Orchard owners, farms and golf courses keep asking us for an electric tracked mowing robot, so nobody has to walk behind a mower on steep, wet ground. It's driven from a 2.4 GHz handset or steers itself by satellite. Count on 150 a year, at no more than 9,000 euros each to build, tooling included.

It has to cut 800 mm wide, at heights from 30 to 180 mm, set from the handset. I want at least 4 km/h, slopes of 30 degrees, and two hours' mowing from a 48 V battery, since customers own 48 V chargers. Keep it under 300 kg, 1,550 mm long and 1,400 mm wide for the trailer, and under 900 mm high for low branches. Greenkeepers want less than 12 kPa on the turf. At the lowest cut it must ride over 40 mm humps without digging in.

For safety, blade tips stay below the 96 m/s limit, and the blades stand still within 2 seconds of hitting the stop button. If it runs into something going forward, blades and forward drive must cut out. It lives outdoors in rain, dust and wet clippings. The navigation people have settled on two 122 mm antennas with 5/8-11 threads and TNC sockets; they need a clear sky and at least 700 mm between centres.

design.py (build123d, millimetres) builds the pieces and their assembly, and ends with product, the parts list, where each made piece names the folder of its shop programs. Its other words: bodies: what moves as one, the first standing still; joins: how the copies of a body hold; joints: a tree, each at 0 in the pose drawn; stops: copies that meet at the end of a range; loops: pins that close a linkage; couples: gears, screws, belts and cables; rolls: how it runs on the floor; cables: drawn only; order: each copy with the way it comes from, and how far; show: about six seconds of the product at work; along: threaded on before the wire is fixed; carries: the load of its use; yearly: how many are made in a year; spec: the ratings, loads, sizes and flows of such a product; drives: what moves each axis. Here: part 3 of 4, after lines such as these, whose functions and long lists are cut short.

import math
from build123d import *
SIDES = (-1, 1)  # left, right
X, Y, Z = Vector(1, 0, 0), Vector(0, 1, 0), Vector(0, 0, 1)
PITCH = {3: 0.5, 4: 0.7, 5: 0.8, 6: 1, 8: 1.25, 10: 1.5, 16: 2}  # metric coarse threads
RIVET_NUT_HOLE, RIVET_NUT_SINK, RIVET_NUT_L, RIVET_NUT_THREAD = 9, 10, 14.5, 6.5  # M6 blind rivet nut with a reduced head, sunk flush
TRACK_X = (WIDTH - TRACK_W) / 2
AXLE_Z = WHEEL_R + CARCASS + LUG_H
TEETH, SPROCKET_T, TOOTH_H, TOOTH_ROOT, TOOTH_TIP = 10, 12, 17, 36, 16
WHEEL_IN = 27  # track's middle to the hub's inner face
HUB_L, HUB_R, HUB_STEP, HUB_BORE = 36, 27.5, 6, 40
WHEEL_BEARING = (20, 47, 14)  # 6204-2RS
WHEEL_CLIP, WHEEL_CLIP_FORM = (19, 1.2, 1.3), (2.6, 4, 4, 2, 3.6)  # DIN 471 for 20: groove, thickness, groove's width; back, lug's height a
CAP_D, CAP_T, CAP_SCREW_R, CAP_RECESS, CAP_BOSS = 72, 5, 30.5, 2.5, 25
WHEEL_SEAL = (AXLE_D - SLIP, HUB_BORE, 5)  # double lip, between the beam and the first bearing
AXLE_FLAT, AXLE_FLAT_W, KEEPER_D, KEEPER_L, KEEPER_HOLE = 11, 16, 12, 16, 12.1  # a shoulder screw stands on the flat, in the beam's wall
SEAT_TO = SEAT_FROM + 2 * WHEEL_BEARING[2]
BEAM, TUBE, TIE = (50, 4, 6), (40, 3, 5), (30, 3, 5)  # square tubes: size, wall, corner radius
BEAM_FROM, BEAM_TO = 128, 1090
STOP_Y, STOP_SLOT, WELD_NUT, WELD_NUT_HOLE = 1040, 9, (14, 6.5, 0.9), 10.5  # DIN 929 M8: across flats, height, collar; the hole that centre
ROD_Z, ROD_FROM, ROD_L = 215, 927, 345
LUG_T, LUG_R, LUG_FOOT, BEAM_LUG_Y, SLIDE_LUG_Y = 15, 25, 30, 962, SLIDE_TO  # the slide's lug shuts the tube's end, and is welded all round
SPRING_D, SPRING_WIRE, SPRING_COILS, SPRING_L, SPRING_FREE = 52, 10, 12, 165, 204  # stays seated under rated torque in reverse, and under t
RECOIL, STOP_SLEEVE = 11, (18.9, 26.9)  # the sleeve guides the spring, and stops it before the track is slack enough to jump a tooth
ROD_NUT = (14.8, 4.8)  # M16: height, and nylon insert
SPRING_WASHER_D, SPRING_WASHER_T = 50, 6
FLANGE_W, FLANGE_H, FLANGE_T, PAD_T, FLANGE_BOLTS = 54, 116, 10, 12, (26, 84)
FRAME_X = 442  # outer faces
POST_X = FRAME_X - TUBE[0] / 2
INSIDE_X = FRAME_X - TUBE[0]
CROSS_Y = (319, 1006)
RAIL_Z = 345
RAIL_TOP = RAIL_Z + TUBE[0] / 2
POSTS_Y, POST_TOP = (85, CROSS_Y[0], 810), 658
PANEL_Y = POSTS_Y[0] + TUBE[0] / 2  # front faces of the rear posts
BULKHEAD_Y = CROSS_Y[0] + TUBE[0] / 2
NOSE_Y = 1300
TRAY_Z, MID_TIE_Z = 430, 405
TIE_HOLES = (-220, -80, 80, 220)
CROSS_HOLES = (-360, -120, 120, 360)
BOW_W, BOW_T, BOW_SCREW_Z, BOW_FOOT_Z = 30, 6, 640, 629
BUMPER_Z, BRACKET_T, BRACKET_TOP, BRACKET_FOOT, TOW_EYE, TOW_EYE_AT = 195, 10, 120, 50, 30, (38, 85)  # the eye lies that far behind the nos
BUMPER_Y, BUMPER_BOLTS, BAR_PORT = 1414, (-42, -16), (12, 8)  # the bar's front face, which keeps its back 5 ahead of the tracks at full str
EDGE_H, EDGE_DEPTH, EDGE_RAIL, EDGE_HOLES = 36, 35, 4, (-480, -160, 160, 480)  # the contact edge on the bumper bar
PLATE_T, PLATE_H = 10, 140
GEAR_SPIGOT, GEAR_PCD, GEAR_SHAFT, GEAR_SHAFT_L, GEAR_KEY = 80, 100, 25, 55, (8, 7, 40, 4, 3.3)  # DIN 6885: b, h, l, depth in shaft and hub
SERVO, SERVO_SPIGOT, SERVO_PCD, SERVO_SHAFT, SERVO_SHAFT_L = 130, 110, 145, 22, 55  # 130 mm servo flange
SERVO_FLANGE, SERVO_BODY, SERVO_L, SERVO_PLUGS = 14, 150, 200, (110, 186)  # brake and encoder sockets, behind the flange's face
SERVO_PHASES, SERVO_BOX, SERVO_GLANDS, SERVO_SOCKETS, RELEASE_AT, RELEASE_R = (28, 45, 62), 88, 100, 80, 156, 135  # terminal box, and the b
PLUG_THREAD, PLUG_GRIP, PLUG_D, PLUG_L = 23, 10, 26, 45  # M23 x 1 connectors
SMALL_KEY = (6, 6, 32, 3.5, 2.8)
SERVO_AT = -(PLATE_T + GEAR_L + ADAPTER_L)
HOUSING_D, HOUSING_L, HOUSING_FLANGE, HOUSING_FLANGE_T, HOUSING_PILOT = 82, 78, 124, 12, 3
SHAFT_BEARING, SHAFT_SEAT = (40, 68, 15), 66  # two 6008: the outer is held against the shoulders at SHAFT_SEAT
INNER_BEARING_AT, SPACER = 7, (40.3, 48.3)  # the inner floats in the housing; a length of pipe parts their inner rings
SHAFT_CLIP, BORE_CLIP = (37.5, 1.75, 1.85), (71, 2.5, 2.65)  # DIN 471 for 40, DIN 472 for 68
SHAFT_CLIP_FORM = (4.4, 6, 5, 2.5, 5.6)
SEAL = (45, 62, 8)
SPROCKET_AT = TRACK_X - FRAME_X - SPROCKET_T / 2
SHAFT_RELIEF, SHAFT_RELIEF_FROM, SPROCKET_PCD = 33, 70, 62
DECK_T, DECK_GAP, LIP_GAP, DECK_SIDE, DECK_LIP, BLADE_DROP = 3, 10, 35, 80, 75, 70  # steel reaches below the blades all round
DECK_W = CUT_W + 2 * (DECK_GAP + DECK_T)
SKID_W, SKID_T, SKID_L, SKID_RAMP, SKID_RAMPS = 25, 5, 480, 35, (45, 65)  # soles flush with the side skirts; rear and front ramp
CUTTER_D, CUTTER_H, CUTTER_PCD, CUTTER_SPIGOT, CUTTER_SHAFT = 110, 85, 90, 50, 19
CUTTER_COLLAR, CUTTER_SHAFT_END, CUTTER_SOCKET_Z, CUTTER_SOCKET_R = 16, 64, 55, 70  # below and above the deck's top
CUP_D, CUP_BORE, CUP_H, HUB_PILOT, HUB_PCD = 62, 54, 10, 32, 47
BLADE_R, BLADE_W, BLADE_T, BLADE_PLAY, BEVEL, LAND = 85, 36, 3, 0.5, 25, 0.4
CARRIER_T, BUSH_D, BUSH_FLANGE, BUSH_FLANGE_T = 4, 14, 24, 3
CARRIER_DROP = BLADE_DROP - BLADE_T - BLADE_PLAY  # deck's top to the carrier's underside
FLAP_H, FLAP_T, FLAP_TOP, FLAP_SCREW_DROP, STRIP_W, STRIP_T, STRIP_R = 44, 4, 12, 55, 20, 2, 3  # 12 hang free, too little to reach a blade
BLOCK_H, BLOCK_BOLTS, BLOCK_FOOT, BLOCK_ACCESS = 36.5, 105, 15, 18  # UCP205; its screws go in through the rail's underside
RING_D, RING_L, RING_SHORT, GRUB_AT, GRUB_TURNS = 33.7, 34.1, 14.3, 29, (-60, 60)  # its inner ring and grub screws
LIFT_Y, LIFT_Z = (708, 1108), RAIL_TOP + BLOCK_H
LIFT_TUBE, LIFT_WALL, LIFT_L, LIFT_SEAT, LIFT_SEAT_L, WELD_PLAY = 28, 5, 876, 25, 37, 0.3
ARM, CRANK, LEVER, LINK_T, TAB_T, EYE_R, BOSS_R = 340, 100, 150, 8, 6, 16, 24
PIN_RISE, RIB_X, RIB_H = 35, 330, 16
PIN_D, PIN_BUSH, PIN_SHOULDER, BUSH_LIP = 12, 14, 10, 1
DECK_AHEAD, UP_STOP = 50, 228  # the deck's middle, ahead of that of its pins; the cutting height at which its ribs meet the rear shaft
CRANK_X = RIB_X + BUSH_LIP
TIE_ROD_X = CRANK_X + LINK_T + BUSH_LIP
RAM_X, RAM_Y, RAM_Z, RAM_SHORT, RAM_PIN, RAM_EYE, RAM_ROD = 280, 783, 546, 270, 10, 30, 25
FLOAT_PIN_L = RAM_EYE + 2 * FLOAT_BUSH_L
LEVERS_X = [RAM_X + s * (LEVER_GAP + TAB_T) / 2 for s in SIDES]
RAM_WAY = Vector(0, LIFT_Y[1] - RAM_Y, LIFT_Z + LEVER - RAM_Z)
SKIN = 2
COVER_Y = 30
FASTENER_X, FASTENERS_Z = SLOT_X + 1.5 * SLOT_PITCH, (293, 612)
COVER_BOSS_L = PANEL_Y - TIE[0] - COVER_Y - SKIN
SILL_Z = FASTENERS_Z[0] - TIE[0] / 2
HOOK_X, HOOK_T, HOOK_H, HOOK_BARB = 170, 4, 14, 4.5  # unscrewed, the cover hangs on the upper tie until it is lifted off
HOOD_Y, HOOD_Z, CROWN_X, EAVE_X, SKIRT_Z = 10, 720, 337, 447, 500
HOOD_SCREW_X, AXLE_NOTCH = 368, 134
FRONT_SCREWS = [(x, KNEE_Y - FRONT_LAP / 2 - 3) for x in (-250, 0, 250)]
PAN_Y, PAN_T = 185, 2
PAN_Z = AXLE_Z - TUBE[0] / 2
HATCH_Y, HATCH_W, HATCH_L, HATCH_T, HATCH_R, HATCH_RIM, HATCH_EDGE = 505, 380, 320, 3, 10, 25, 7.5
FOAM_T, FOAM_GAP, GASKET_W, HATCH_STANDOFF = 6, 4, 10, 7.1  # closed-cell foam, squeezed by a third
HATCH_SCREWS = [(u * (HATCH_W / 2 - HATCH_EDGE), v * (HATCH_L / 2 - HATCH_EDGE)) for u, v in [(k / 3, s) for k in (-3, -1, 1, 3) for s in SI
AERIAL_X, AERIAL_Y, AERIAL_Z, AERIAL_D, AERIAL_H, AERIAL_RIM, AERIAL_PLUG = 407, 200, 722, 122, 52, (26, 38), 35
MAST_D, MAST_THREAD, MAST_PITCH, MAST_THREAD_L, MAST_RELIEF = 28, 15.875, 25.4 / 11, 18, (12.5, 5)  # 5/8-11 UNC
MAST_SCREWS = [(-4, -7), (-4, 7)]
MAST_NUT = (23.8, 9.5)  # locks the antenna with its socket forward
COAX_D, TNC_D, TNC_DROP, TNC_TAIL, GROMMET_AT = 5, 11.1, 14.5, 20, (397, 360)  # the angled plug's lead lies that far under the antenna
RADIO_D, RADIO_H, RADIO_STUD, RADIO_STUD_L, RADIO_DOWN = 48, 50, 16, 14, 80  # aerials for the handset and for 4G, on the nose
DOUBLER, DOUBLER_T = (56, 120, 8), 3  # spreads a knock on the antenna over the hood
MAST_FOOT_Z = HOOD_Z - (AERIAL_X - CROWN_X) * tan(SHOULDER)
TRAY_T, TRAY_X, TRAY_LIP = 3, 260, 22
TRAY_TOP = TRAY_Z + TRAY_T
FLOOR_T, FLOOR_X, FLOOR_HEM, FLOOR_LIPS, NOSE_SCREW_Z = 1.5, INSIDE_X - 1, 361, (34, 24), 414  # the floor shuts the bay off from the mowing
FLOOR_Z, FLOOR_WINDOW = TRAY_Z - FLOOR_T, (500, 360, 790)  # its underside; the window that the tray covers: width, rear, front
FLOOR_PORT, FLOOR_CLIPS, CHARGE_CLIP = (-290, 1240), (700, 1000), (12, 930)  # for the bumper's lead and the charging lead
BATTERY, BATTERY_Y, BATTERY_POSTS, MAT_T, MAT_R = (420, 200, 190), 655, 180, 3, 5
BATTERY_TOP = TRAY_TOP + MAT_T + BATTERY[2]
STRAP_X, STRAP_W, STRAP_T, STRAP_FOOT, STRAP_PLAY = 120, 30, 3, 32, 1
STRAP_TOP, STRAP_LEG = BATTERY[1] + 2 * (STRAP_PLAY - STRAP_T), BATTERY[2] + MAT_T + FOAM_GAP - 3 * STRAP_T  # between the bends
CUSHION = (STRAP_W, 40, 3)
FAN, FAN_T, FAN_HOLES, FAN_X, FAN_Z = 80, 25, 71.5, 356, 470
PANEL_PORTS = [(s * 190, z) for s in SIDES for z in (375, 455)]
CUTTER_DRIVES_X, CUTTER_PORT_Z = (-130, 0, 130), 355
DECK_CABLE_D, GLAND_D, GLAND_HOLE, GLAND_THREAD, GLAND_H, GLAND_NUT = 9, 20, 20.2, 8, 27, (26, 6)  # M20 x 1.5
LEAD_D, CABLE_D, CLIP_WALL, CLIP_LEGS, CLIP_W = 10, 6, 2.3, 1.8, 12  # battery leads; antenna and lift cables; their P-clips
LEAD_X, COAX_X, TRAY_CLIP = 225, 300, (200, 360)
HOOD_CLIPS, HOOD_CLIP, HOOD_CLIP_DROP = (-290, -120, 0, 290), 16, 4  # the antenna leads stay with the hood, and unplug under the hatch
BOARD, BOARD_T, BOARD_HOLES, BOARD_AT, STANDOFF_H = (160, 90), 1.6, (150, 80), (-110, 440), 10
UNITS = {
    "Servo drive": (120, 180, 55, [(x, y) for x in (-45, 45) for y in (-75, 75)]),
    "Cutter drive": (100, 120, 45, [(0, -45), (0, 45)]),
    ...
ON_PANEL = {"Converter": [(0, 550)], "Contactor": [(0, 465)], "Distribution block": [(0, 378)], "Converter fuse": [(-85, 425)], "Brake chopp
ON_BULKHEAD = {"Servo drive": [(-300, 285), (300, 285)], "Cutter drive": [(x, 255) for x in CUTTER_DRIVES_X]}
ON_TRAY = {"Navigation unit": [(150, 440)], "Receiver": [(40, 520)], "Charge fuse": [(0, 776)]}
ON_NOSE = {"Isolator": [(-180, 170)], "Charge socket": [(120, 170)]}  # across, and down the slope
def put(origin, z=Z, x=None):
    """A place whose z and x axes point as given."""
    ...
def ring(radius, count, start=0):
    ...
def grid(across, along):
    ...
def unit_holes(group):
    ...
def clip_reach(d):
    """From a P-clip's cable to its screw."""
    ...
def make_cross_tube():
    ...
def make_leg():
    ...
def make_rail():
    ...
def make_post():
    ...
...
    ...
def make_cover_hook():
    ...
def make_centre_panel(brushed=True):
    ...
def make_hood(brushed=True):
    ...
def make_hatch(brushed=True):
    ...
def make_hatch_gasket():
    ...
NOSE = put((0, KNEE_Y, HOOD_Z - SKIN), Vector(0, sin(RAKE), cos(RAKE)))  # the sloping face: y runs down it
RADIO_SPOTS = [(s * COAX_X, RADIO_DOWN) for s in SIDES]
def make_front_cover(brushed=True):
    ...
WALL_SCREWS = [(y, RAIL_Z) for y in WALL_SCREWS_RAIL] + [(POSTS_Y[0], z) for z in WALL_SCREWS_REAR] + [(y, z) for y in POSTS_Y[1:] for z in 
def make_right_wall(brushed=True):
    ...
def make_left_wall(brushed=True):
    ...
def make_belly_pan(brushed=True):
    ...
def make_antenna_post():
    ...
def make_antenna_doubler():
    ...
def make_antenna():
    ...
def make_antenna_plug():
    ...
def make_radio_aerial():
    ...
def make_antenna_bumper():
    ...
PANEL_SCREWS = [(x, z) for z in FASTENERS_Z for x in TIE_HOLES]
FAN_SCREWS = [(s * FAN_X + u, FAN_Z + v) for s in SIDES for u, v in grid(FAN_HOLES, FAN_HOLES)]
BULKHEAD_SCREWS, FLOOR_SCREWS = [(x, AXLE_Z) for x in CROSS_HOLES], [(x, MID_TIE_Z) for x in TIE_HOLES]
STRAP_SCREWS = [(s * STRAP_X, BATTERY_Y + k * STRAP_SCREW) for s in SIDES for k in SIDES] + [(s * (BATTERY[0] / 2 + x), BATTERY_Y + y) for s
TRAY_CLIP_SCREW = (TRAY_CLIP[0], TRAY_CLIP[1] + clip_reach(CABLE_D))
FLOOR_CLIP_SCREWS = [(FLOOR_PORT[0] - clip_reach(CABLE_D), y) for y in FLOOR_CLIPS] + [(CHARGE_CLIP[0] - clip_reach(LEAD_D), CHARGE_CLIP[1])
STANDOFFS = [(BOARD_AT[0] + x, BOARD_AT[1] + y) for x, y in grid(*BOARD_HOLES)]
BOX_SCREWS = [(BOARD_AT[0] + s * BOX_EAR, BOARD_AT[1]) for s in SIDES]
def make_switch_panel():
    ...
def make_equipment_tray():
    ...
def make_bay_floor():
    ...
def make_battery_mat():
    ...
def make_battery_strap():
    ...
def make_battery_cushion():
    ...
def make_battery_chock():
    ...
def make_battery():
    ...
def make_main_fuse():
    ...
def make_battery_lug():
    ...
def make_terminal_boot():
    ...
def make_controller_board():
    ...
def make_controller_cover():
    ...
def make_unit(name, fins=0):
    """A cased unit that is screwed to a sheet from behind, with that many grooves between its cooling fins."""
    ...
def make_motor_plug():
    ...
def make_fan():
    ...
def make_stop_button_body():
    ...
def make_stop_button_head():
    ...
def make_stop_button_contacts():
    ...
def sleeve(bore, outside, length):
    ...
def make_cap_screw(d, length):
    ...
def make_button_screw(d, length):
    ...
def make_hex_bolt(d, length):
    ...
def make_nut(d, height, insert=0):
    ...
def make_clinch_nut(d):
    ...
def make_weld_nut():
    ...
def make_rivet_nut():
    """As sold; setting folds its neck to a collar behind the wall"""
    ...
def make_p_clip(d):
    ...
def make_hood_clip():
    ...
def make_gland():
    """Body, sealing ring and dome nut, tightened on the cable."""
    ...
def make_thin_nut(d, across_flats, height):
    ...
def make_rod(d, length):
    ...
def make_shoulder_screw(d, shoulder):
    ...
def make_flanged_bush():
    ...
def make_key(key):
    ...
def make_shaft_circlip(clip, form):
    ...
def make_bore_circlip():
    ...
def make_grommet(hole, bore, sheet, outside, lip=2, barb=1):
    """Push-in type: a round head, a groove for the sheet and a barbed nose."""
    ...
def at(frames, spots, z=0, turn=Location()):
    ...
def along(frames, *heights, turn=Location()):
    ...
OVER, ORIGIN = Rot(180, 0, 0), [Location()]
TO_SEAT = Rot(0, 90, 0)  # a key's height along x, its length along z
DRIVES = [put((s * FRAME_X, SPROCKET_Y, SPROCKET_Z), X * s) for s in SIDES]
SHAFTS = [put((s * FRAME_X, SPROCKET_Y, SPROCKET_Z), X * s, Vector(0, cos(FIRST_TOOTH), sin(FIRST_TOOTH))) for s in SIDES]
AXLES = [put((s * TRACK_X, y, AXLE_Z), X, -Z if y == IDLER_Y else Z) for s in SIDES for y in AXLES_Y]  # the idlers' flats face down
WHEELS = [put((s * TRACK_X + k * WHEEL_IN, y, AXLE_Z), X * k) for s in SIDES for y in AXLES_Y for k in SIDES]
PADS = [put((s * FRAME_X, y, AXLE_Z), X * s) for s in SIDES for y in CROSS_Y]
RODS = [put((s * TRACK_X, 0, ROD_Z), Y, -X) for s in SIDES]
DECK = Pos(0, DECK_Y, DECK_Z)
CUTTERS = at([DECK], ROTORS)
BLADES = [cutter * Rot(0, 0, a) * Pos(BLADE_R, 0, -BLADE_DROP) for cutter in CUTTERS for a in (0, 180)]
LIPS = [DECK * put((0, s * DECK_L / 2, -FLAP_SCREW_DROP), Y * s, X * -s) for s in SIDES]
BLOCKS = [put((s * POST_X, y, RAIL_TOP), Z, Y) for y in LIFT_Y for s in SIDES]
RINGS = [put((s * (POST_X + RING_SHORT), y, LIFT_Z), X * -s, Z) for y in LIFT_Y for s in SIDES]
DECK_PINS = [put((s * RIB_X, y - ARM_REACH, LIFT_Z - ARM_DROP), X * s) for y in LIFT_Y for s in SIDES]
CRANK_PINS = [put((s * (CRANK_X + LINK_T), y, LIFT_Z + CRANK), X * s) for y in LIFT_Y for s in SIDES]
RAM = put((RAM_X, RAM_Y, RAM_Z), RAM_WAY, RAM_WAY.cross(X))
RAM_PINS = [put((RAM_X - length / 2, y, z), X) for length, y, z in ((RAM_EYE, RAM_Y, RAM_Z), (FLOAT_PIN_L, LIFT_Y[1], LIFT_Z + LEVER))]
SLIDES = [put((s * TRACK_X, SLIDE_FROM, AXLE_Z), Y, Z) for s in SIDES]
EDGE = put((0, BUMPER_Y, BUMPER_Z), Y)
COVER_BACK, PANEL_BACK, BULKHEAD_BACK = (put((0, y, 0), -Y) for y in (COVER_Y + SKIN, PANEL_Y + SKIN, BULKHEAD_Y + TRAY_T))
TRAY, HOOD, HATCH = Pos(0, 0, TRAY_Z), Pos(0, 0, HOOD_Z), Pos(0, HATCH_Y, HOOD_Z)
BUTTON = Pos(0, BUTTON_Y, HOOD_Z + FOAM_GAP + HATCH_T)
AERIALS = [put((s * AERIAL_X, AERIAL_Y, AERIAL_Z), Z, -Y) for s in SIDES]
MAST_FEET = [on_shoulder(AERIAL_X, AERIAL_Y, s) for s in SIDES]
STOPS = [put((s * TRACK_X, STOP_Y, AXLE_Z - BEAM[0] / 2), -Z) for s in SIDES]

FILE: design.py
CUTTER_PORTS = [(x, CUTTER_PORT_Z) for x in CUTTER_DRIVES_X]
UNDER_BOWS = HOOD_Z - SKIN - BOW_T
LEAD_CLIPS = [put((x, y, UNDER_BOWS), -Z, X * s) for x, y, s in ((-LEAD_X, POSTS_Y[1], -1), (-LEAD_X, POSTS_Y[2], -1), (-BATTERY_POSTS, POSTS_Y[2], 1), (LEAD_X, POSTS_Y[1], 1))] + [put((*CHARGE_CLIP, TRAY_Z), Z, -X)]
CABLE_CLIPS = [put((s * COAX_X, POSTS_Y[2], UNDER_BOWS), -Z, X * s) for s in SIDES] + [put((*TRAY_CLIP, TRAY_TOP), Z, Y)] + [put((FLOOR_PORT[0], y, TRAY_Z), Z, -X) for y in FLOOR_CLIPS]
SERVO_SOCKET_ENDS = [put((SERVO_SOCKETS, 0, -z), X) for z in SERVO_PLUGS]
CUTTER_SOCKET_END = put((0, -CUTTER_SOCKET_R, CUTTER_SOCKET_Z), -Y)
CLIP_EYES = at(LEAD_CLIPS, [(clip_reach(LEAD_D), 0)], CLIP_LEGS) + at(CABLE_CLIPS, [(clip_reach(CABLE_D), 0)], CLIP_LEGS)
FASTENERS = [(s * FASTENER_X, z) for z in FASTENERS_Z for s in SIDES]
PLUS, MINUS = (Pos(s * BATTERY_POSTS, BATTERY_Y, BATTERY_TOP + 8) for s in SIDES)

PLACES = {
    "Cross tube": [put((0, y, AXLE_Z), X) for y in CROSS_Y],
    "Leg": [put((s * POST_X, y, AXLE_Z + TUBE[0] / 2), Z, X * s) for s in SIDES for y in CROSS_Y],
    "Rail": [put((s * POST_X, PANEL_Y, RAIL_Z), Y, Z) for s in SIDES],
    "Rear post": [put((s * POST_X, POSTS_Y[0], SILL_Z), Z, X * s) for s in SIDES],
    "Post": [put((s * POST_X, y, RAIL_TOP), Z, X * s) for s in SIDES for y in POSTS_Y[1:]],
    "Sill": [put((0, PANEL_Y - TIE[0] / 2, FASTENERS_Z[0]), X)],
    "Tie": [put((0, PANEL_Y - TIE[0] / 2, FASTENERS_Z[1]), X), put((0, BULKHEAD_Y - TIE[0] / 2, MID_TIE_Z), X), put((0, POSTS_Y[2], FLOOR_Z - TIE[0] / 2), X, Z),
            put((0, NOSE_Y - TIE[0] / 2, RAIL_Z), X)],
    "Bumper bracket": [put((s * (INSIDE_X + BRACKET_T / 2), NOSE_Y, RAIL_Z - TUBE[0] / 2), X) for s in SIDES],
    "Bumper bar": [put((0, BUMPER_Y - TIE[0] / 2, BUMPER_Z), X)],
    "Bumper lug": [put((s * (INSIDE_X - BRACKET_T / 2), NOSE_Y, BUMPER_Z), X) for s in SIDES],
    "Bumper bolt": [put((s * (INSIDE_X - BRACKET_T), NOSE_Y + y, BUMPER_Z), X * -s) for s in SIDES for y in BUMPER_BOLTS],
    "Bumper nut": [put((s * (INSIDE_X + BRACKET_T), NOSE_Y + y, BUMPER_Z), X * s) for s in SIDES for y in BUMPER_BOLTS],
    "Bar grommet": [put((FLOOR_PORT[0], BUMPER_Y - TIE[0], BUMPER_Z), -Y)],
    "Contact edge": [EDGE],
    "Edge screw": at([EDGE], [(x, 0) for x in EDGE_HOLES], EDGE_RAIL),
    "Drive plate": along(DRIVES, -PLATE_T),
    "Frame pad": PADS,
    "Cover boss": at([COVER_BACK], FASTENERS, -COVER_BOSS_L),
    "Actuator tab": [put((RAM_X, RAM_Y, RAM_Z), X)],
    "Hood bow": [Pos(0, y, HOOD_Z) for y in POSTS_Y],
    "Bow screw": [put((s * (INSIDE_X - BOW_T), y, BOW_SCREW_Z), X * -s) for y in POSTS_Y for s in SIDES],
    # running gear
    "Track": [put((s * TRACK_X, 0, 0), X) for s in SIDES],
    "Track beam": [put((s * TRACK_X, BEAM_FROM, AXLE_Z), Y, Z) for s in SIDES],
    "Outrigger flange": along(PADS, PAD_T),
    "Outrigger": along(PADS, PAD_T + FLANGE_T),
    "Outrigger screw": at(PADS, grid(*FLANGE_BOLTS), PAD_T + FLANGE_T),
    "Beam lug": along(RODS, BEAM_LUG_Y),
    "Slide": SLIDES,
    "Wear strip": [slide * put(side * TUBE[0] / 2, side, Z) for slide in SLIDES for side in (X, Y, -X, -Y)],
    "Slide lug": along(RODS, SLIDE_LUG_Y),
    "Stop nut": STOPS,
    "Stop screw": along(STOPS, WELD_NUT[1]),
    "Tension rod": along(RODS, ROD_FROM + ROD_L),
    "Recoil spring": along(RODS, SLIDE_LUG_Y - SPRING_L),

    "Stop sleeve": along(RODS, SLIDE_LUG_Y - SPRING_L + RECOIL),
    "Spring washer": along(RODS, SLIDE_LUG_Y - SPRING_L, turn=OVER),
    "Collar nut": along(RODS, SLIDE_LUG_Y - SPRING_L - SPRING_WASHER_T, turn=OVER),
    "Keeper nut": along(RODS, SLIDE_LUG_Y + LUG_T),
    "Tension nut": along(RODS, BEAM_LUG_Y + LUG_T),
    "Lock nut": along(RODS, BEAM_LUG_Y, turn=OVER),
    "Axle": AXLES,
    "Axle screw": [axle * put(X * AXLE_FLAT, X, Z) for axle in AXLES],
    "Wheel": WHEELS,
    "Wheel seal": WHEELS,
    "Wheel bearing outer ring": along(WHEELS, HUB_STEP, HUB_STEP + WHEEL_BEARING[2]),
    "Wheel bearing inner ring": along(WHEELS, HUB_STEP, HUB_STEP + WHEEL_BEARING[2]),
    "Wheel circlip": along(WHEELS, SEAT_TO - WHEEL_IN + 0.05),
    "Hub cap": along(WHEELS, HUB_L),
    "Hub cap screw": at(WHEELS, CAP_SCREWS, HUB_L + CAP_T),
    # track drives
    "Reducer case": DRIVES,
    "Reducer output": SHAFTS,
    "Reducer input": DRIVES,
    "Reducer screw": at(DRIVES, ring(GEAR_PCD / 2, 4, 45)),
    "Reducer key": at(SHAFTS, [(GEAR_SHAFT / 2 - GEAR_KEY[3], 0)], GEAR_KEY_AT, TO_SEAT),
    "Servo motor": along(DRIVES, SERVO_AT),
    "Servo rotor": along(DRIVES, SERVO_AT),
    "Servo key": at(DRIVES, [(SERVO_SHAFT / 2 - SMALL_KEY[3], 0)], SERVO_AT + SERVO_KEY_AT, TO_SEAT),
    "Servo screw": at(DRIVES, ring(SERVO_PCD / 2, 4, 45), SERVO_AT - SERVO_FLANGE, OVER),
    "Servo plug": [motor * socket for motor in along(DRIVES, SERVO_AT) for socket in SERVO_SOCKET_ENDS],
    "Axle housing": DRIVES,
    "Housing screw": at(DRIVES, ring(GEAR_PCD / 2, 4), HOUSING_FLANGE_T),
    "Shaft bearing outer ring": along(DRIVES, BEARING_AT, INNER_BEARING_AT),
    "Shaft bearing inner ring": along(DRIVES, BEARING_AT, INNER_BEARING_AT),
    "Bearing spacer": along(DRIVES, BEARING_AT - SPACER_L),
    "Housing circlip": along(DRIVES, BEARING_AT - BORE_CLIP[1] - 0.05),
    "Shaft circlip": along(DRIVES, INNER_BEARING_AT - SHAFT_CLIP[1] - 0.05),
    "Shaft seal": along(DRIVES, HOUSING_L - 0.5, turn=OVER),
    "Drive shaft": SHAFTS,
    "Shaft plug": along(SHAFTS, SHAFT_END),
    "Sprocket": along(SHAFTS, SPROCKET_AT),
    "Sprocket bolt": at(SHAFTS, ring(SPROCKET_PCD / 2, 6), SPROCKET_AT + SPROCKET_T),
    # deck lift
    "Lift shaft": [put((0, y, LIFT_Z), X) for y in LIFT_Y],
    "Bell crank": [put((s * (CRANK_X + LINK_T / 2), y, LIFT_Z), X) for y in LIFT_Y for s in SIDES],
    "Lift lever": [put((x, LIFT_Y[1], LIFT_Z), X) for x in LEVERS_X],
    "Pillow block": BLOCKS,
    "Pillow block ring": RINGS,
    "Grub screw": [insert * grub * Pos(0, 0, 5) for insert in RINGS for grub in GRUBS],
    "Block bolt": at(BLOCKS, ring(BLOCK_BOLTS / 2, 2), -TUBE[1], OVER),
    "Block washer": at(BLOCKS, ring(BLOCK_BOLTS / 2, 2), BLOCK_FOOT),
    "Block nut": at(BLOCKS, ring(BLOCK_BOLTS / 2, 2), BLOCK_FOOT + 2),
    "Tie rod": [put((s * TIE_ROD_X, sum(LIFT_Y) / 2, LIFT_Z + CRANK), X * s) for s in SIDES],
    "Pivot bush": along(DECK_PINS + CRANK_PINS, BUSH_LIP, turn=OVER),
    "Pivot screw": DECK_PINS + CRANK_PINS,
    "Pivot nut": along(DECK_PINS + CRANK_PINS, -LINK_T, turn=OVER),
    "Actuator housing": [RAM],
    "Actuator rod": along([RAM], RAM_WAY.length),
    "Actuator pin": RAM_PINS[:1],
    "Float pin": RAM_PINS[1:],
    "Float bush": [put((RAM_X + s * RAM_EYE / 2, LIFT_Y[1], LIFT_Z + LEVER), X * s) for s in SIDES],
    "Pin nut": along(RAM_PINS, 0, turn=OVER),
    # deck
    "Deck": [DECK],
    "Deck rib": [DECK * put((s * RIB_X - (s > 0) * LINK_T, -DECK_AHEAD, 0), X) for s in SIDES],
    "Skid": [DECK * Pos(s * (DECK_W + SKID_W) / 2, 0, -DECK_SIDE) for s in SIDES],
    "Flap": LIPS,
    "Flap strip": along(LIPS, FLAP_T),
    "Flap screw": at(LIPS, [(x, 0) for x in CROSS_HOLES], FLAP_T + STRIP_T),
    "Flap nut": at(LIPS, [(x, 0) for x in CROSS_HOLES], -DECK_T, OVER),
    "Cutter motor": CUTTERS,
    "Cutter rotor": CUTTERS,
    "Cutter plug": [cutter * CUTTER_SOCKET_END for cutter in CUTTERS],
    "Cutter motor screw": at(CUTTERS, ring(CUTTER_PCD / 2, 4, 45), -DECK_T, OVER),
    "Cutter key": at(CUTTERS, [(CUTTER_SHAFT / 2 - SMALL_KEY[3], 0)], CUTTER_KEY_AT, TO_SEAT),
    "Cutter hub": along(CUTTERS, -CARRIER_DROP),
    "Blade carrier": along(CUTTERS, -CARRIER_DROP),
    "Carrier screw": at(CUTTERS, ring(HUB_PCD / 2, 4, 45), -CARRIER_DROP, OVER),
    "Hub washer": along(CUTTERS, -CARRIER_DROP, turn=OVER),
    "Hub screw": along(CUTTERS, -CARRIER_DROP - CARRIER_T, turn=OVER),
    "Blade": BLADES,
    "Blade bush": BLADES,
    "Blade screw": along(BLADES, -BUSH_FLANGE_T, turn=OVER),
    "Blade nut": along(BLADES, BLADE_T + BLADE_PLAY + CARRIER_T),
    # electrical bay
    "Switch panel": [PANEL_BACK],
    "Panel screw": at([PANEL_BACK], PANEL_SCREWS, 0, OVER),
    "Panel grommet": at([PANEL_BACK], PANEL_PORTS, SKIN),
    "Fan": at([PANEL_BACK], [(s * FAN_X, FAN_Z) for s in SIDES], SKIN),
    "Fan screw": at([PANEL_BACK], FAN_SCREWS, SKIN + FAN_T),
    "Fan nut": at([PANEL_BACK], FAN_SCREWS, 0, OVER),
    "Bay floor": [TRAY],
    "Floor screw": at([BULKHEAD_BACK], FLOOR_SCREWS, -FLOOR_T, OVER),
    "Floor nut": [put((x, NOSE_Y - FLOOR_T, NOSE_SCREW_Z), -Y) for x in CROSS_HOLES],
    "Floor grommet": at([TRAY], [FLOOR_PORT]),
    "Equipment tray": [TRAY],
    "Bulkhead screw": at([BULKHEAD_BACK], BULKHEAD_SCREWS, 0, OVER),
    "Tray screw": at([TRAY], [(x, POSTS_Y[2]) for x in TIE_HOLES], TRAY_T),
    "Deck cable gland": at([BULKHEAD_BACK], CUTTER_PORTS, 0, OVER),
    "Gland nut": at([BULKHEAD_BACK], CUTTER_PORTS, TRAY_T),
    **{name: at([PANEL_BACK], spots, SKIN) for name, spots in ON_PANEL.items()},
    **{name: at([BULKHEAD_BACK], spots, TRAY_T) for name, spots in ON_BULKHEAD.items()},
    **{name: at([TRAY], spots, TRAY_T) for name, spots in ON_TRAY.items()},
    **{name: at([NOSE], spots, -SKIN, OVER) for name, spots in ON_NOSE.items()},
    "Switchgear screw": at([PANEL_BACK], unit_holes(ON_PANEL), 0, OVER),
    "Drive screw": at([BULKHEAD_BACK], unit_holes(ON_BULKHEAD), 0, OVER),
    "Radio screw": at([TRAY], unit_holes(ON_TRAY), 0, OVER),
    "Nose unit screw": at([NOSE], unit_holes(ON_NOSE)),
    "Battery mat": [Pos(0, BATTERY_Y, TRAY_TOP)],
    "Battery": [Pos(0, BATTERY_Y, TRAY_TOP + MAT_T)],
    "Battery strap": [Pos(s * STRAP_X, BATTERY_Y, BATTERY_TOP + FOAM_GAP) for s in SIDES],
    "Battery cushion": at([Pos(0, BATTERY_Y, BATTERY_TOP)], grid(2 * STRAP_X, STRAP_TOP - CUSHION[1] - 4), (FOAM_GAP - FOAM_T) / 2),
    "Battery chock": [put((s * BATTERY[0] / 2, BATTERY_Y, TRAY_TOP), Z, X * s) for s in SIDES],
    "Strap screw": at([TRAY], STRAP_SCREWS, TRAY_T + STRAP_T),
    "Strap nut": at([TRAY], STRAP_SCREWS, 0, OVER),
    "Main fuse": [PLUS],
    "Battery lug": [MINUS],
    "Terminal screw": along([PLUS, MINUS], 4),
    "Terminal boot": along([PLUS, MINUS], 4),
    "Standoff": at([TRAY], STANDOFFS),
    "Controller board": at([TRAY], [BOARD_AT], STANDOFF_H),
    "Board screw": at([TRAY], STANDOFFS, STANDOFF_H + BOARD_T),
    "Controller cover": at([TRAY], [BOARD_AT], TRAY_T),
    "Controller screw": at([TRAY], BOX_SCREWS, TRAY_T + SKIN),
    "Controller nut": at([TRAY], BOX_SCREWS, 0, OVER),
    "Lead clip": LEAD_CLIPS,
    "Cable clip": CABLE_CLIPS,
    "Clip washer": CLIP_EYES,
    "Clip screw": along(CLIP_EYES, 1),
    "Clip nut": at([TRAY], [TRAY_CLIP_SCREW], 0, OVER) + at([TRAY], FLOOR_CLIP_SCREWS, -FLOOR_T, OVER),
    # covers
    "End cover": [COVER_BACK],
    "Centre panel": [COVER_BACK],
    "Cover hook": [put((s * HOOK_X, COVER_Y + SKIN, FASTENERS_Z[1] + TIE[0] / 2 + WELD_PLAY), X) for s in SIDES],
    "Cover washer": at([COVER_BACK], FASTENERS, SKIN),
    "Cover screw": at([COVER_BACK], FASTENERS, SKIN + 1.5),
    "Left wall": [Pos(-FRAME_X, 0, 0)],
    "Right wall": [Pos(FRAME_X, 0, 0)],
    "Wall screw": [put((s * (FRAME_X + SKIN), y, z), X * s) for s in SIDES for y, z in WALL_SCREWS],
    "Belly pan": [Pos(0, PAN_Y, PAN_Z)],
    "Pan screw": at(ORIGIN, [(x, CROSS_Y[0]) for x in CROSS_HOLES], PAN_Z - PAN_T, OVER) + at(ORIGIN, [(x, PANEL_Y - TIE[0] / 2) for x in CROSS_HOLES], SILL_Z - PAN_T, OVER),
    "Front cover": [NOSE],
    "Front nut": at([HOOD], FRONT_SCREWS, -2 * SKIN, OVER),
    "Front screw": [put((x, NOSE_Y + SKIN, RAIL_Z), Y) for x in TIE_HOLES],
    "Nose screw": [put((x, NOSE_Y + SKIN, NOSE_SCREW_Z), Y) for x in CROSS_HOLES],
    "Radio aerial": at([NOSE], RADIO_SPOTS),
    "Radio aerial nut": at([NOSE], RADIO_SPOTS, -SKIN, OVER),
    "Hood": [Pos(0, HOOD_Y, HOOD_Z)],
    "Shoulder cover screw": [on_shoulder(HOOD_SCREW_X, y, s) for s in SIDES for y in POSTS_Y],
    "Hood screw": at([HOOD], FRONT_SCREWS),
    "Hatch standoff": at([HATCH], HATCH_SCREWS, -SKIN),
    "Hatch gasket": along([HATCH], (FOAM_GAP - FOAM_T) / 2),
    "Hatch": along([HATCH], FOAM_GAP),
    "Hatch screw": at([HATCH], HATCH_SCREWS, FOAM_GAP + HATCH_T),
    "Stop button body": [BUTTON],
    "Stop button head": [BUTTON],
    "Stop button nut": along([BUTTON], -HATCH_T, turn=OVER),
    "Stop button contacts": [BUTTON],
    "Antenna post": [put((s * AERIAL_X, AERIAL_Y, MAST_FOOT_Z), Z, X * s) for s in SIDES],
    "Antenna nut": along(AERIALS, -MAST_NUT[1]),
    "Antenna doubler": along(MAST_FEET, -SKIN - DOUBLER_T),
    "Antenna post screw": at(MAST_FEET, MAST_SCREWS, -SKIN - DOUBLER_T, OVER),
    "Antenna": AERIALS,
    "Antenna bumper": AERIALS,
    "Antenna plug": at(AERIALS, [(-AERIAL_PLUG, 0)]),
    "Hood grommet": [on_shoulder(*GROMMET_AT, s) for s in SIDES],
    "Hood clip": at([HOOD], [(x, GROMMET_AT[1]) for x in HOOD_CLIPS], -SKIN, OVER),
}
# Screws that go into a rivet nut: the thickness that they clamp, and the tube under each copy
INTO_TUBES = {
    "Panel screw": (SKIN, ["Sill-1"] * 4 + ["Tie-1"] * 4),
    "Bulkhead screw": (TRAY_T, ["Cross tube-1"] * 4),
    "Floor screw": (TRAY_T + FLOOR_T, ["Tie-2"] * 4),
    "Tray screw": (TRAY_T + FLOOR_T, ["Tie-3"] * 4),
    "Edge screw": (EDGE_RAIL, ["Bumper bar-1"] * 4),
    "Pan screw": (PAN_T, ["Cross tube-1"] * 4 + ["Sill-1"] * 4),
    "Front screw": (SKIN, ["Tie-4"] * 4),
    "Bow screw": (BOW_T, ["Rear post-1", "Rear post-2", "Post-1", "Post-3", "Post-2", "Post-4"]),
    "Wall screw": (SKIN, [tube for n in (1, 2) for tube in [f"Rail-{n}"] * 3 + [f"Rear post-{n}"] * 2 + [f"Post-{2 * n - 1}"] * 2 + [f"Post-{2 * n}"] * 2]),
}
PLACES["Rivet nut"] = [place for screw, (grip, _) in INTO_TUBES.items() for place in along(PLACES[screw], -grip)]


def placed(name, piece):
    return [place * piece for place in PLACES[name]]


if __name__ == "__main__":
    assembly = Compound(children=[
        *placed("Cross tube", make_cross_tube()),  # Cross tube
        *placed("Leg", make_leg()),  # Leg
        *placed("Rail", make_rail()),  # Rail
        *placed("Rear post", make_rear_post()),  # Rear post
        *placed("Post", make_post()),  # Post
        *placed("Sill", make_sill()),  # Sill
        *placed("Tie", make_tie()),  # Tie
        *placed("Bumper bracket", make_bumper_bracket()),  # Bumper bracket
        *placed("Bumper bar", make_bumper_bar()),  # Bumper bar
        *placed("Bumper lug", make_bumper_lug()),  # Bumper lug
        *placed("Bumper bolt", make_cap_screw(10, 35)),  # Bumper bolt
        *placed("Bumper nut", make_nut(10, 8.4, 3)),  # Bumper nut
        *placed("Bar grommet", make_grommet(BAR_PORT[0], CABLE_D, TIE[1], 16)),  # Bar grommet
        *placed("Contact edge", make_contact_edge()),  # Contact edge
        *placed("Edge screw", make_button_screw(6, 20)),  # Edge screw
        *placed("Drive plate", make_drive_plate()),  # Drive plate
        *placed("Frame pad", make_frame_pad()),  # Frame pad
        *placed("Cover boss", make_cover_boss()),  # Cover boss
        *placed("Actuator tab", make_actuator_tab()),  # Actuator tab
        *placed("Hood bow", make_hood_bow()),  # Hood bow
        *placed("Bow screw", make_button_screw(6, 20)),  # Bow screw
        *placed("Rivet nut", make_rivet_nut()),  # Rivet nut
        *placed("Track", make_track()),  # Track
        *placed("Track beam", make_track_beam()),  # Track beam
        *placed("Outrigger flange", make_outrigger_flange()),  # Outrigger flange
        *placed("Outrigger", make_outrigger()),  # Outrigger
        *placed("Outrigger screw", make_cap_screw(10, 20)),  # Outrigger screw
        *placed("Beam lug", make_beam_lug()),  # Beam lug
        *placed("Slide", make_slide()),  # Slide
        *placed("Wear strip", make_wear_strip()),  # Wear strip
        *placed("Slide lug", make_slide_lug()),  # Slide lug
        *placed("Stop nut", make_weld_nut()),  # Stop nut
        *placed("Stop screw", make_cap_screw(8, 16)),  # Stop screw
        *placed("Tension rod", make_rod(16, ROD_L)),  # Tension rod
        *placed("Recoil spring", make_recoil_spring()),  # Recoil spring
        *placed("Stop sleeve", make_stop_sleeve()),  # Stop sleeve
        *placed("Spring washer", make_spring_washer()),  # Spring washer
        *placed("Collar nut", make_nut(16, *ROD_NUT)),  # Collar nut
        *placed("Keeper nut", make_nut(16, *ROD_NUT)),  # Keeper nut
        *placed("Tension nut", make_nut(16, ROD_NUT[0])),  # Tension nut
        *placed("Lock nut", make_nut(16, ROD_NUT[0])),  # Lock nut
        *placed("Axle", make_axle()),  # Axle
        *placed("Axle screw", make_shoulder_screw(KEEPER_D, KEEPER_L)),  # Axle screw
        *placed("Wheel", make_wheel()),  # Wheel
        *placed("Wheel seal", make_shaft_seal(WHEEL_SEAL)),  # Wheel seal
        *placed("Wheel bearing outer ring", sleeve(28.7, *WHEEL_BEARING[1:])),  # Wheel bearing outer ring
        *placed("Wheel bearing inner ring", sleeve(WHEEL_BEARING[0], 28.6, WHEEL_BEARING[2])),  # Wheel bearing inner ring
        *placed("Wheel circlip", make_shaft_circlip(WHEEL_CLIP, WHEEL_CLIP_FORM)),  # Wheel circlip
        *placed("Hub cap", make_hub_cap()),  # Hub cap
        *placed("Hub cap screw", make_button_screw(5, 16)),  # Hub cap screw
        *placed("Reducer case", make_reducer_case()),  # Reducer case
        *placed("Reducer output", make_reducer_output()),  # Reducer output
        *placed("Reducer input", make_reducer_input()),  # Reducer input
        *placed("Reducer screw", make_cap_screw(10, 25)),  # Reducer screw
        *placed("Reducer key", make_key(GEAR_KEY)),  # Reducer key
        *placed("Servo motor", make_servo_motor()),  # Servo motor
        *placed("Servo rotor", make_servo_rotor()),  # Servo rotor
        *placed("Servo key", make_key(SMALL_KEY)),  # Servo key
        *placed("Servo screw", make_cap_screw(8, 30)),  # Servo screw
        *placed("Servo plug", make_motor_plug()),  # Servo plug
        *placed("Axle housing", make_axle_housing()),  # Axle housing
        *placed("Housing screw", make_cap_screw(8, 20)),  # Housing screw
        *placed("Shaft bearing outer ring", sleeve(49.1, *SHAFT_BEARING[1:])),  # Shaft bearing outer ring
        *placed("Shaft bearing inner ring", sleeve(SHAFT_BEARING[0], 49, SHAFT_BEARING[2])),  # Shaft bearing inner ring
        *placed("Bearing spacer", make_bearing_spacer()),  # Bearing spacer
        *placed("Housing circlip", make_bore_circlip()),  # Housing circlip
        *placed("Shaft circlip", make_shaft_circlip(SHAFT_CLIP, SHAFT_CLIP_FORM)),  # Shaft circlip
        *placed("Shaft seal", make_shaft_seal(SEAL)),  # Shaft seal
        *placed("Drive shaft", make_drive_shaft()),  # Drive shaft
        *placed("Shaft plug", make_shaft_plug()),  # Shaft plug
        *placed("Sprocket", make_sprocket()),  # Sprocket
        *placed("Sprocket bolt", make_hex_bolt(8, 25)),  # Sprocket bolt
        *placed("Lift shaft", make_lift_shaft()),  # Lift shaft
        *placed("Bell crank", make_bell_crank()),  # Bell crank
        *placed("Lift lever", make_lift_lever()),  # Lift lever
        *placed("Pillow block", make_pillow_block()),  # Pillow block
        *placed("Pillow block ring", make_pillow_block_ring()),  # Pillow block ring
        *placed("Grub screw", make_rod(6, 5)),  # Grub screw
        *placed("Block bolt", make_cap_screw(10, 35)),  # Block bolt
        *placed("Block washer", sleeve(10.5, 20, 2)),  # Block washer
        *placed("Block nut", make_nut(10, 8.4, 3)),  # Block nut
        *placed("Tie rod", make_tie_rod()),  # Tie rod
        *placed("Pivot bush", make_flanged_bush()),  # Pivot bush
        *placed("Pivot screw", make_shoulder_screw(PIN_D, PIN_SHOULDER)),  # Pivot screw
        *placed("Pivot nut", make_nut(10, 5)),  # Pivot nut
        *placed("Actuator housing", make_actuator_housing()),  # Actuator housing
        *placed("Actuator rod", make_actuator_rod()),  # Actuator rod
        *placed("Actuator pin", make_shoulder_screw(RAM_PIN, RAM_EYE)),  # Actuator pin
        *placed("Float pin", make_shoulder_screw(RAM_PIN, FLOAT_PIN_L)),  # Float pin
        *placed("Float bush", make_float_bush()),  # Float bush
        *placed("Pin nut", make_nut(8, 6.8, 2.4)),  # Pin nut
        *placed("Deck", make_deck()),  # Deck
        *placed("Deck rib", make_deck_rib()),  # Deck rib
        *placed("Skid", make_skid()),  # Skid
        *placed("Flap", make_flap()),  # Flap
        *placed("Flap strip", make_flap_strip()),  # Flap strip
        *placed("Flap screw", make_button_screw(6, 20)),  # Flap screw
        *placed("Flap nut", make_nut(6, 5.2, 1.8)),  # Flap nut
        *placed("Cutter motor", make_cutter_motor()),  # Cutter motor
        *placed("Cutter rotor", make_cutter_rotor()),  # Cutter rotor
        *placed("Cutter plug", make_motor_plug()),  # Cutter plug
        *placed("Cutter motor screw", make_button_screw(8, 16)),  # Cutter motor screw
        *placed("Cutter key", make_key(SMALL_KEY)),  # Cutter key
        *placed("Cutter hub", make_cutter_hub()),  # Cutter hub
        *placed("Blade carrier", make_blade_carrier()),  # Blade carrier
        *placed("Carrier screw", make_button_screw(6, 16)),  # Carrier screw
        *placed("Hub washer", make_hub_washer()),  # Hub washer
        *placed("Hub screw", make_button_screw(8, 22)),  # Hub screw
        *placed("Blade", make_blade()),  # Blade
        *placed("Blade bush", make_blade_bush()),  # Blade bush
        *placed("Blade screw", make_button_screw(8, 22)),  # Blade screw
        *placed("Blade nut", make_nut(8, 6.8, 2.4)),  # Blade nut
        *placed("Switch panel", make_switch_panel()),  # Switch panel
        *placed("Panel screw", make_button_screw(6, 16)),  # Panel screw
        *placed("Panel grommet", make_grommet(40, 32, SKIN, 48)),  # Panel grommet
        *placed("Fan", make_fan()),  # Fan
        *placed("Fan screw", make_cap_screw(4, 30)),  # Fan screw
        *placed("Fan nut", make_clinch_nut(4)),  # Fan nut
        *placed("Bay floor", make_bay_floor()),  # Bay floor
        *placed("Floor screw", make_button_screw(6, 20)),  # Floor screw
        *placed("Floor nut", make_clinch_nut(6)),  # Floor nut
        *placed("Floor grommet", make_grommet(16, CABLE_D, FLOOR_T, 20)),  # Floor grommet
        *placed("Equipment tray", make_equipment_tray()),  # Equipment tray
        *placed("Bulkhead screw", make_button_screw(6, 20)),  # Bulkhead screw
        *placed("Tray screw", make_button_screw(6, 20)),  # Tray screw
        *placed("Deck cable gland", make_gland()),  # Deck cable gland
        *placed("Gland nut", make_thin_nut(GLAND_D, *GLAND_NUT)),  # Gland nut
        *placed("Converter", make_unit("Converter", 12)),  # Converter
        *placed("Contactor", make_unit("Contactor")),  # Contactor
        *placed("Distribution block", make_unit("Distribution block")),  # Distribution block
        *placed("Converter fuse", make_unit("Converter fuse")),  # Converter fuse
        *placed("Brake chopper", make_unit("Brake chopper", 12)),  # Brake chopper
        *placed("Servo drive", make_unit("Servo drive", 9)),  # Servo drive
        *placed("Cutter drive", make_unit("Cutter drive", 8)),  # Cutter drive
        *placed("Navigation unit", make_unit("Navigation unit")),  # Navigation unit
        *placed("Receiver", make_unit("Receiver")),  # Receiver
        *placed("Charge fuse", make_unit("Charge fuse")),  # Charge fuse
        *placed("Isolator", make_unit("Isolator")),  # Isolator
        *placed("Charge socket", make_unit("Charge socket")),  # Charge socket
        *placed("Switchgear screw", make_button_screw(5, 10)),  # Switchgear screw
        *placed("Drive screw", make_button_screw(5, 12)),  # Drive screw
        *placed("Radio screw", make_button_screw(5, 12)),  # Radio screw
        *placed("Nose unit screw", make_button_screw(5, 10)),  # Nose unit screw
        *placed("Battery mat", make_battery_mat()),  # Battery mat
        *placed("Battery", make_battery()),  # Battery
        *placed("Battery strap", make_battery_strap()),  # Battery strap
        *placed("Battery cushion", make_battery_cushion()),  # Battery cushion
        *placed("Battery chock", make_battery_chock()),  # Battery chock
        *placed("Strap screw", make_button_screw(6, 12)),  # Strap screw
        *placed("Strap nut", make_clinch_nut(6)),  # Strap nut
        *placed("Main fuse", make_main_fuse()),  # Main fuse
        *placed("Battery lug", make_battery_lug()),  # Battery lug
        *placed("Terminal screw", make_cap_screw(8, 16)),  # Terminal screw
        *placed("Terminal boot", make_terminal_boot()),  # Terminal boot
        *placed("Standoff", sleeve(3, 4.2, STANDOFF_H)),  # Standoff
        *placed("Controller board", make_controller_board()),  # Controller board
        *placed("Board screw", make_button_screw(3, 8)),  # Board screw

        *placed("Controller cover", make_controller_cover()),  # Controller cover
        *placed("Controller screw", make_button_screw(4, 10)),  # Controller screw
        *placed("Controller nut", make_clinch_nut(4)),  # Controller nut
        *placed("Lead clip", make_p_clip(LEAD_D)),  # Lead clip
        *placed("Cable clip", make_p_clip(CABLE_D)),  # Cable clip
        *placed("Clip washer", sleeve(5.3, 10, 1)),  # Clip washer
        *placed("Clip screw", make_button_screw(5, 8)),  # Clip screw
        *placed("Clip nut", make_clinch_nut(5)),  # Clip nut
        *placed("End cover", make_end_cover()),  # End cover
        *placed("Centre panel", make_centre_panel()),  # Centre panel
        *placed("Cover hook", make_cover_hook()),  # Cover hook
        *placed("Cover washer", sleeve(8.4, 30, 1.5)),  # Cover washer
        *placed("Cover screw", make_button_screw(8, 16)),  # Cover screw
        *placed("Left wall", make_left_wall()),  # Left wall
        *placed("Right wall", make_right_wall()),  # Right wall
        *placed("Wall screw", make_button_screw(6, 16)),  # Wall screw
        *placed("Belly pan", make_belly_pan()),  # Belly pan
        *placed("Pan screw", make_button_screw(6, 16)),  # Pan screw
        *placed("Front cover", make_front_cover()),  # Front cover
        *placed("Front nut", make_clinch_nut(6)),  # Front nut
        *placed("Front screw", make_button_screw(6, 16)),  # Front screw
        *placed("Nose screw", make_button_screw(6, 10)),  # Nose screw
        *placed("Radio aerial", make_radio_aerial()),  # Radio aerial
        *placed("Radio aerial nut", make_thin_nut(RADIO_STUD, 22, 5)),  # Radio aerial nut
        *placed("Hood", make_hood()),  # Hood
        *placed("Shoulder cover screw", make_button_screw(6, 10)),  # Shoulder cover screw
        *placed("Hood screw", make_button_screw(6, 10)),  # Hood screw
        *placed("Hatch standoff", sleeve(5, HATCH_STANDOFF, SKIN + FOAM_GAP)),  # Hatch standoff
        *placed("Hatch gasket", make_hatch_gasket()),  # Hatch gasket
        *placed("Hatch", make_hatch()),  # Hatch
        *placed("Hatch screw", make_button_screw(5, 10)),  # Hatch screw
        *placed("Stop button body", make_stop_button_body()),  # Stop button body
        *placed("Stop button head", make_stop_button_head()),  # Stop button head
        *placed("Stop button nut", sleeve(16, 20, 4)),  # Stop button nut
        *placed("Stop button contacts", make_stop_button_contacts()),  # Stop button contacts
        *placed("Antenna post", make_antenna_post()),  # Antenna post
        *placed("Antenna doubler", make_antenna_doubler()),  # Antenna doubler
        *placed("Antenna post screw", make_button_screw(5, 16)),  # Antenna post screw
        *placed("Antenna nut", make_thin_nut(MAST_THREAD, *MAST_NUT)),  # Antenna nut
        *placed("Antenna", make_antenna()),  # Antenna
        *placed("Antenna bumper", make_antenna_bumper()),  # Antenna bumper
        *placed("Antenna plug", make_antenna_plug()),  # Antenna plug
        *placed("Hood grommet", make_grommet(16, COAX_D, SKIN, 20)),  # Hood grommet
        *placed("Hood clip", make_hood_clip()),  # Hood clip
    ])


# ---- The product
def made(folder, material, finish, **more):
    return {"folder": folder, "material": material, "finish": finish, **more}


def bought(name, material, finish, grams, **more):
    return {"bought": name, "material": material, "finish": finish, "grams": grams, **more}


def thread(male, d, pitch, start, end, x=0, y=0):
    return {"male": male, "d": d, "pitch": pitch, "from": [x, y, start], "to": [x, y, end]}


def female(d, spots, start, depth):
    return [thread(False, d, PITCH[d], start, start + depth, x, y) for x, y in spots]


def sockets(ends):
    return [{"male": True, "d": PLUG_THREAD, "pitch": 1, "from": list(end.position), "to": list((end * Pos(0, 0, -PLUG_GRIP - 2)).position)} for end in ends]


STEEL, SHEET_ALLOY, BAR_ALLOY, FOAM = "mild steel S235", "aluminium 5052-H32", "aluminium 6061-T6", "foam"
BLACK, SLATE, PALE = "#15171a paint", "#262d35 paint", "#d5dde3 paint"
SERVO_MOTOR = "brushless servo motor 48 V 2 kW, 3000 rpm, 6.4 N m, 130 flange, with 24 V spring brake 10 N m, hand release and 2500-line encoder, IP65"
REDUCER = "planetary reducer 120, two stages, 30:1, 230 N m rated, 460 N m peak"
CUTTER_MOTOR = "brushless deck motor 48 V 750 W, 5000 rpm, 1.4 N m, Hall sensors, IP67"
ACTUATOR = "electric linear actuator 24 V, 2500 N, 9 mm/s, stroke 100, end switches and position sensor"
PILLOW_BLOCK = "pillow block bearing unit UCP205 for a 25 mm shaft"
GRUB_THREADS = [{"male": False, "d": 6, "pitch": PITCH[6], "from": list(grub.position), "to": list((grub * Pos(0, 0, (RING_D - LIFT_SEAT) / 2)).position)} for grub in GRUBS]
BEARING_6204 = "sealed ball bearing 6204-2RS, 20 x 47 x 14"
BEARING_6008 = "sealed ball bearing 6008-2RS, 40 x 68 x 15"
KEY_6 = "parallel key DIN6885 A 6 x 6 x 32, steel C45"
STOP_BUTTON = "latching emergency stop button, 16 mm metal body, 30 mm head, 2 NC contacts"
GLAND = "nylon gland with locknut, M20 x 1.5, for cables of 7 to 13 mm, IP68"
ANTENNA = "GNSS antenna 122 mm, 5/8-11 thread, TNC socket"
RADIO_AERIAL = "screw-mount aerial 700 to 2700 MHz, 48 x 50, M16 x 1 stud with nut, SMA lead, IP67"
BRANCH_FUSE = "sealed fuse holder with blade fuse 58 V 15 A"
PLUG_THREADS, TNC_PITCH = [thread(False, PLUG_THREAD, 1, -PLUG_GRIP, 0)], 25.4 / 28  # TNC: 7/16-28

PIECES = {
    "Cross tube": made("cross_tube", STEEL, BLACK),
    "Leg": made("leg", STEEL, BLACK),
    "Rail": made("rail", STEEL, BLACK),
    "Rear post": made("rear_post", STEEL, BLACK),
    "Post": made("post", STEEL, BLACK),
    "Sill": made("sill", STEEL, BLACK),
    "Tie": made("tie", STEEL, BLACK),
    "Bumper bracket": made("bumper_bracket", STEEL, BLACK),
    "Bumper bar": made("bumper_bar", "structural steel S355", BLACK),
    "Bumper lug": made("bumper_lug", STEEL, BLACK),
    "Bumper bolt": {"bought": "ISO4762 M10x35", "finish": "zinc steel"},
    "Bumper nut": {"bought": "ISO7040 M10"},
    "Bar grommet": bought("split grommet, EPDM, 12 mm hole, 6 mm bore, 3 mm groove", "rubber", "black rubber", 1),
    "Contact edge": bought("pressure-sensitive safety edge 1240 x 36 x 35 on its aluminium rail, NC contact 24 V, IP67", "EPDM and aluminium", "black rubber", 1400),
    "Edge screw": {"bought": "ISO7380 M6x20", "finish": "zinc steel"},
    "Drive plate": made("drive_plate", STEEL, BLACK),
    "Frame pad": made("frame_pad", STEEL, BLACK),
    "Cover boss": made("cover_boss", STEEL, BLACK),
    "Actuator tab": made("actuator_tab", STEEL, BLACK),
    "Hood bow": made("hood_bow", STEEL, BLACK),
    "Bow screw": {"bought": "ISO7380 M6x20", "finish": "zinc steel"},
    "Rivet nut": bought("blind rivet nut M6, reduced head, sheet 0.5-3, steel", "zinc steel", "zinc steel", 3.4, threads=female(6, [(0, 0)], -RIVET_NUT_L, RIVET_NUT_THREAD)),
    "Track": bought("rubber track 155 x 84 x 40, steel cords and cores", "rubber", "#24272c rubber", 21500),
    "Track beam": made("track_beam", STEEL, BLACK),
    "Outrigger flange": made("outrigger_flange", STEEL, BLACK),
    "Outrigger": made("outrigger", STEEL, BLACK),
    "Outrigger screw": {"bought": "ISO4762 M10x20", "finish": "zinc steel"},
    "Beam lug": made("beam_lug", STEEL, BLACK),
    "Slide": made("slide", STEEL, "zinc steel"),
    "Wear strip": made("wear_strip", "stainless steel 304", "stainless steel"),
    "Slide lug": made("slide_lug", STEEL, "zinc steel"),
    "Stop nut": bought("hexagon weld nut DIN 929 M8, plain steel", "mild steel S235", "#15171a paint", 6, threads=female(8, [(0, 0)], 0, WELD_NUT[1])),
    "Stop screw": {"bought": "ISO4762 M8x16", "finish": "zinc steel"},
    "Tension rod": {"bought": "ROD M16x345"},
    "Recoil spring": made("recoil_spring", "spring steel", "grey paint"),
    "Stop sleeve": made("stop_sleeve", STEEL, "zinc steel"),
    "Collar nut": {"bought": "ISO7040 M16"},
    "Keeper nut": {"bought": "ISO7040 M16"},
    "Tension nut": {"bought": "ISO4032 M16"},
    "Lock nut": {"bought": "ISO4032 M16"},
    "Axle": made("axle", "steel C45", "zinc steel"),
    "Axle screw": bought("shoulder screw 12 x 16, M10, ISO 7379, 12.9", "alloy steel 12.9", "blackened steel", 36, threads=[thread(True, 10, 1.5, 0, -16)]),
    "Wheel": made("wheel", "aluminium A380", "#8b8f8e paint"),
    "Wheel seal": bought("rotary shaft seal 25 x 40 x 5, type AS, nbr", "rubber", "black rubber", 8),
    "Wheel bearing outer ring": bought(BEARING_6204, "bearing steel 100Cr6", "bright steel", 72),
    "Wheel bearing inner ring": bought(BEARING_6204, "bearing steel 100Cr6", "bright steel", 34),
    "Wheel circlip": bought("shaft circlip DIN 471 20 x 1.2, groove 19 x 1.3", "spring steel", "blackened steel", 1.3, flexible=True),
    "Hub cap": made("hub_cap", BAR_ALLOY, BLACK),
    "Hub cap screw": {"bought": "ISO7380 M5x16", "finish": "zinc steel"},
    "Reducer case": bought(REDUCER, "steel and aluminium", "aluminium", 6650, threads=female(10, ring(GEAR_PCD / 2, 4, 45), -PLATE_T, -GEAR_THREAD) + female(8, ring(SERVO_PCD / 2, 4, 45), SERVO_AT, GEAR_THREAD)),
    "Reducer output": bought(REDUCER, "steel", "bright steel", 730),
    "Reducer input": bought(REDUCER, "steel", "bright steel", 600),
    "Reducer screw": {"bought": "ISO4762 M10x25", "finish": "zinc steel"},
    "Reducer key": bought("parallel key DIN6885 A 8 x 7 x 40, steel C45", "steel C45", "bright steel", 17),
    "Servo motor": bought(SERVO_MOTOR, "steel and aluminium", "black paint", 7600, threads=sockets(SERVO_SOCKET_ENDS)),
    "Servo rotor": bought(SERVO_MOTOR, "steel", "bright steel", 980),
    "Servo key": bought(KEY_6, "steel C45", "bright steel", 9),
    "Servo screw": {"bought": "ISO4762 M8x30", "finish": "zinc steel"},
    "Servo plug": bought("keyed circular plug M23 for signals, IP67", "zinc", "nickel", 60, threads=PLUG_THREADS),
    "Axle housing": made("axle_housing", BAR_ALLOY, BLACK),
    "Housing screw": {"bought": "ISO4762 M8x20", "finish": "zinc steel"},
    "Shaft bearing outer ring": bought(BEARING_6008, "bearing steel 100Cr6", "bright steel", 125),
    "Shaft bearing inner ring": bought(BEARING_6008, "bearing steel 100Cr6", "bright steel", 70),
    "Bearing spacer": made("bearing_spacer", "structural steel S355", "blackened steel"),
    "Housing circlip": bought("bore circlip DIN 472 68 x 2.5, groove 71 x 2.65", "spring steel", "blackened steel", 18, flexible=True),
    "Shaft circlip": bought("shaft circlip DIN 471 40 x 1.75, groove 37.5 x 1.85", "spring steel", "blackened steel", 6, flexible=True),
    "Shaft seal": bought("rotary shaft seal 45 x 62 x 8, type AS, nbr", "rubber", "black rubber", 22),
    "Drive shaft": made("drive_shaft", "alloy steel 42CrMo4", "zinc steel"),
    "Shaft plug": bought("sealing plug for a 33 mm bore", "rubber", "black rubber", 3),
    "Sprocket": made("sprocket", "steel C45", BLACK),
    "Sprocket bolt": {"bought": "ISO4017 M8x25"},
    "Lift shaft": made("lift_shaft", "structural steel S355", BLACK),
    "Bell crank": made("bell_crank", STEEL, BLACK),
    "Lift lever": made("lift_lever", "structural steel S355", BLACK),
    "Pillow block": bought(PILLOW_BLOCK, "cast iron", "green paint", 715),
    "Pillow block ring": bought(PILLOW_BLOCK, "bearing steel 100Cr6", "bright steel", 86, threads=GRUB_THREADS),
    "Grub screw": {"bought": "ISO4026 M6x5"},
    "Block bolt": {"bought": "ISO4762 M10x35", "finish": "zinc steel"},
    "Block washer": {"bought": "ISO7089 M10"},
    "Block nut": {"bought": "ISO7040 M10"},
    "Tie rod": made("tie_rod", STEEL, BLACK),
    "Pivot bush": bought("flanged plain bush 12 x 14 x 9, flange 20, plastic", "filled pa6 with solid lubricant", "dark grey plastic", 0.8),
    "Pivot screw": bought("shoulder screw 12 x 10, M10, ISO 7379, 12.9", "alloy steel 12.9", "blackened steel", 31, threads=[thread(True, 10, 1.5, 0, -16)]),
    "Pivot nut": {"bought": "ISO4035 M10"},
    "Actuator housing": bought(ACTUATOR, "aluminium and zinc", "aluminium", 1340),
    "Actuator rod": bought(ACTUATOR, "stainless steel", "chrome", 480),
    "Actuator pin": bought("shoulder screw 10 x 30, M8, ISO 7379, 12.9", "alloy steel 12.9", "blackened steel", 33, threads=[thread(True, 8, 1.25, 0, -13)]),
    "Float pin": bought("shoulder screw 10 x 55, M8, ISO 7379, 12.9", "alloy steel 12.9", "blackened steel", 48, threads=[thread(True, 8, 1.25, 0, -13)]),
    "Float bush": made("float_bush", "brass C360", "brass"),
    "Pin nut": {"bought": "ISO7040 M8"},
    "Deck": made("deck", STEEL, BLACK),
    "Deck rib": made("deck_rib", STEEL, BLACK),
    "Skid": made("skid", STEEL, BLACK),
    "Flap": made("flap", "rubber EPDM", "black rubber"),
    "Flap strip": made("flap_strip", STEEL, "zinc steel"),
    "Flap screw": {"bought": "ISO7380 M6x20", "finish": "zinc steel"},
    "Flap nut": {"bought": "ISO7040 M6"},
    "Cutter motor": bought(CUTTER_MOTOR, "aluminium and steel", "aluminium", 2300, threads=female(8, ring(CUTTER_PCD / 2, 4, 45), 0, 16) + sockets([CUTTER_SOCKET_END])),
    "Cutter rotor": bought(CUTTER_MOTOR, "steel", "bright steel", 300, threads=female(8, [(0, 0)], -CUTTER_SHAFT_END, 19)),
    "Cutter plug": bought("keyed circular plug M23, 3 x 30 A and 5 signal pins, IP67", "zinc", "nickel", 70, threads=PLUG_THREADS),
    "Cutter motor screw": {"bought": "ISO7380 M8x16", "finish": "zinc steel"},
    "Cutter key": bought(KEY_6, "steel C45", "bright steel", 9),
    "Cutter hub": made("cutter_hub", BAR_ALLOY, "anodised aluminium"),
    "Blade carrier": made("blade_carrier", "structural steel S355", "zinc steel"),
    "Carrier screw": {"bought": "ISO7380 M6x16", "finish": "zinc steel"},
    "Hub washer": made("hub_washer", "structural steel S355", "zinc steel"),
    "Hub screw": {"bought": "ISO7380 M8x22", "finish": "zinc steel"},
    "Blade": made("blade", "wear steel 450 HB", "blackened steel"),
    "Blade bush": made("blade_bush", "alloy steel 42CrMo4", "zinc steel"),
    "Blade screw": {"bought": "ISO7380 M8x22", "finish": "zinc steel"},
    "Blade nut": {"bought": "ISO7040 M8"},
    "Switch panel": made("switch_panel", SHEET_ALLOY, BLACK),
    "Panel screw": {"bought": "ISO7380 M6x16", "finish": "zinc steel"},
    "Panel grommet": bought("push-in grommet, EPDM, 40 mm hole, 32 mm bore, 2 mm groove", "rubber", "black rubber", 7),
    "Fan": bought("axial fan 80 x 80 x 25, 24 V 2 W, 64 m3/h, IP55, metal frame", "aluminium", "aluminium", 150),
    "Fan screw": {"bought": "ISO4762 M4x30", "finish": "zinc steel"},
    "Fan nut": {"bought": "CLINCH M4"},
    "Bay floor": made("bay_floor", SHEET_ALLOY, "aluminium"),
    "Floor screw": {"bought": "ISO7380 M6x20", "finish": "zinc steel"},
    "Floor nut": {"bought": "CLINCH M6"},
    "Floor grommet": bought("split grommet, EPDM, 16 mm hole, 6 mm bore, 1.5 mm groove", "rubber", "black rubber", 1.7),
    "Equipment tray": made("equipment_tray", SHEET_ALLOY, "aluminium"),
    "Bulkhead screw": {"bought": "ISO7380 M6x20", "finish": "zinc steel"},
    "Tray screw": {"bought": "ISO7380 M6x20", "finish": "zinc steel"},
    "Deck cable gland": bought(GLAND, "pa6", "light grey plastic", 13, threads=[thread(True, GLAND_D, 1.5, 0, -GLAND_THREAD)]),
    "Gland nut": bought(GLAND, "pa6", "light grey plastic", 2, threads=[thread(False, GLAND_D, 1.5, 0, GLAND_NUT[1])]),
    "Converter": bought("DC-DC converter 48 V to 24 V, 360 W, IP67", "aluminium", "#2f86b8 paint", 620, threads=female(5, UNITS["Converter"][3], 0, 10)),
    "Contactor": bought("main contactor 48 V 200 A with precharge, coil 24 V", "PA6", "black plastic", 400, threads=female(5, UNITS["Contactor"][3], 0, 10)),
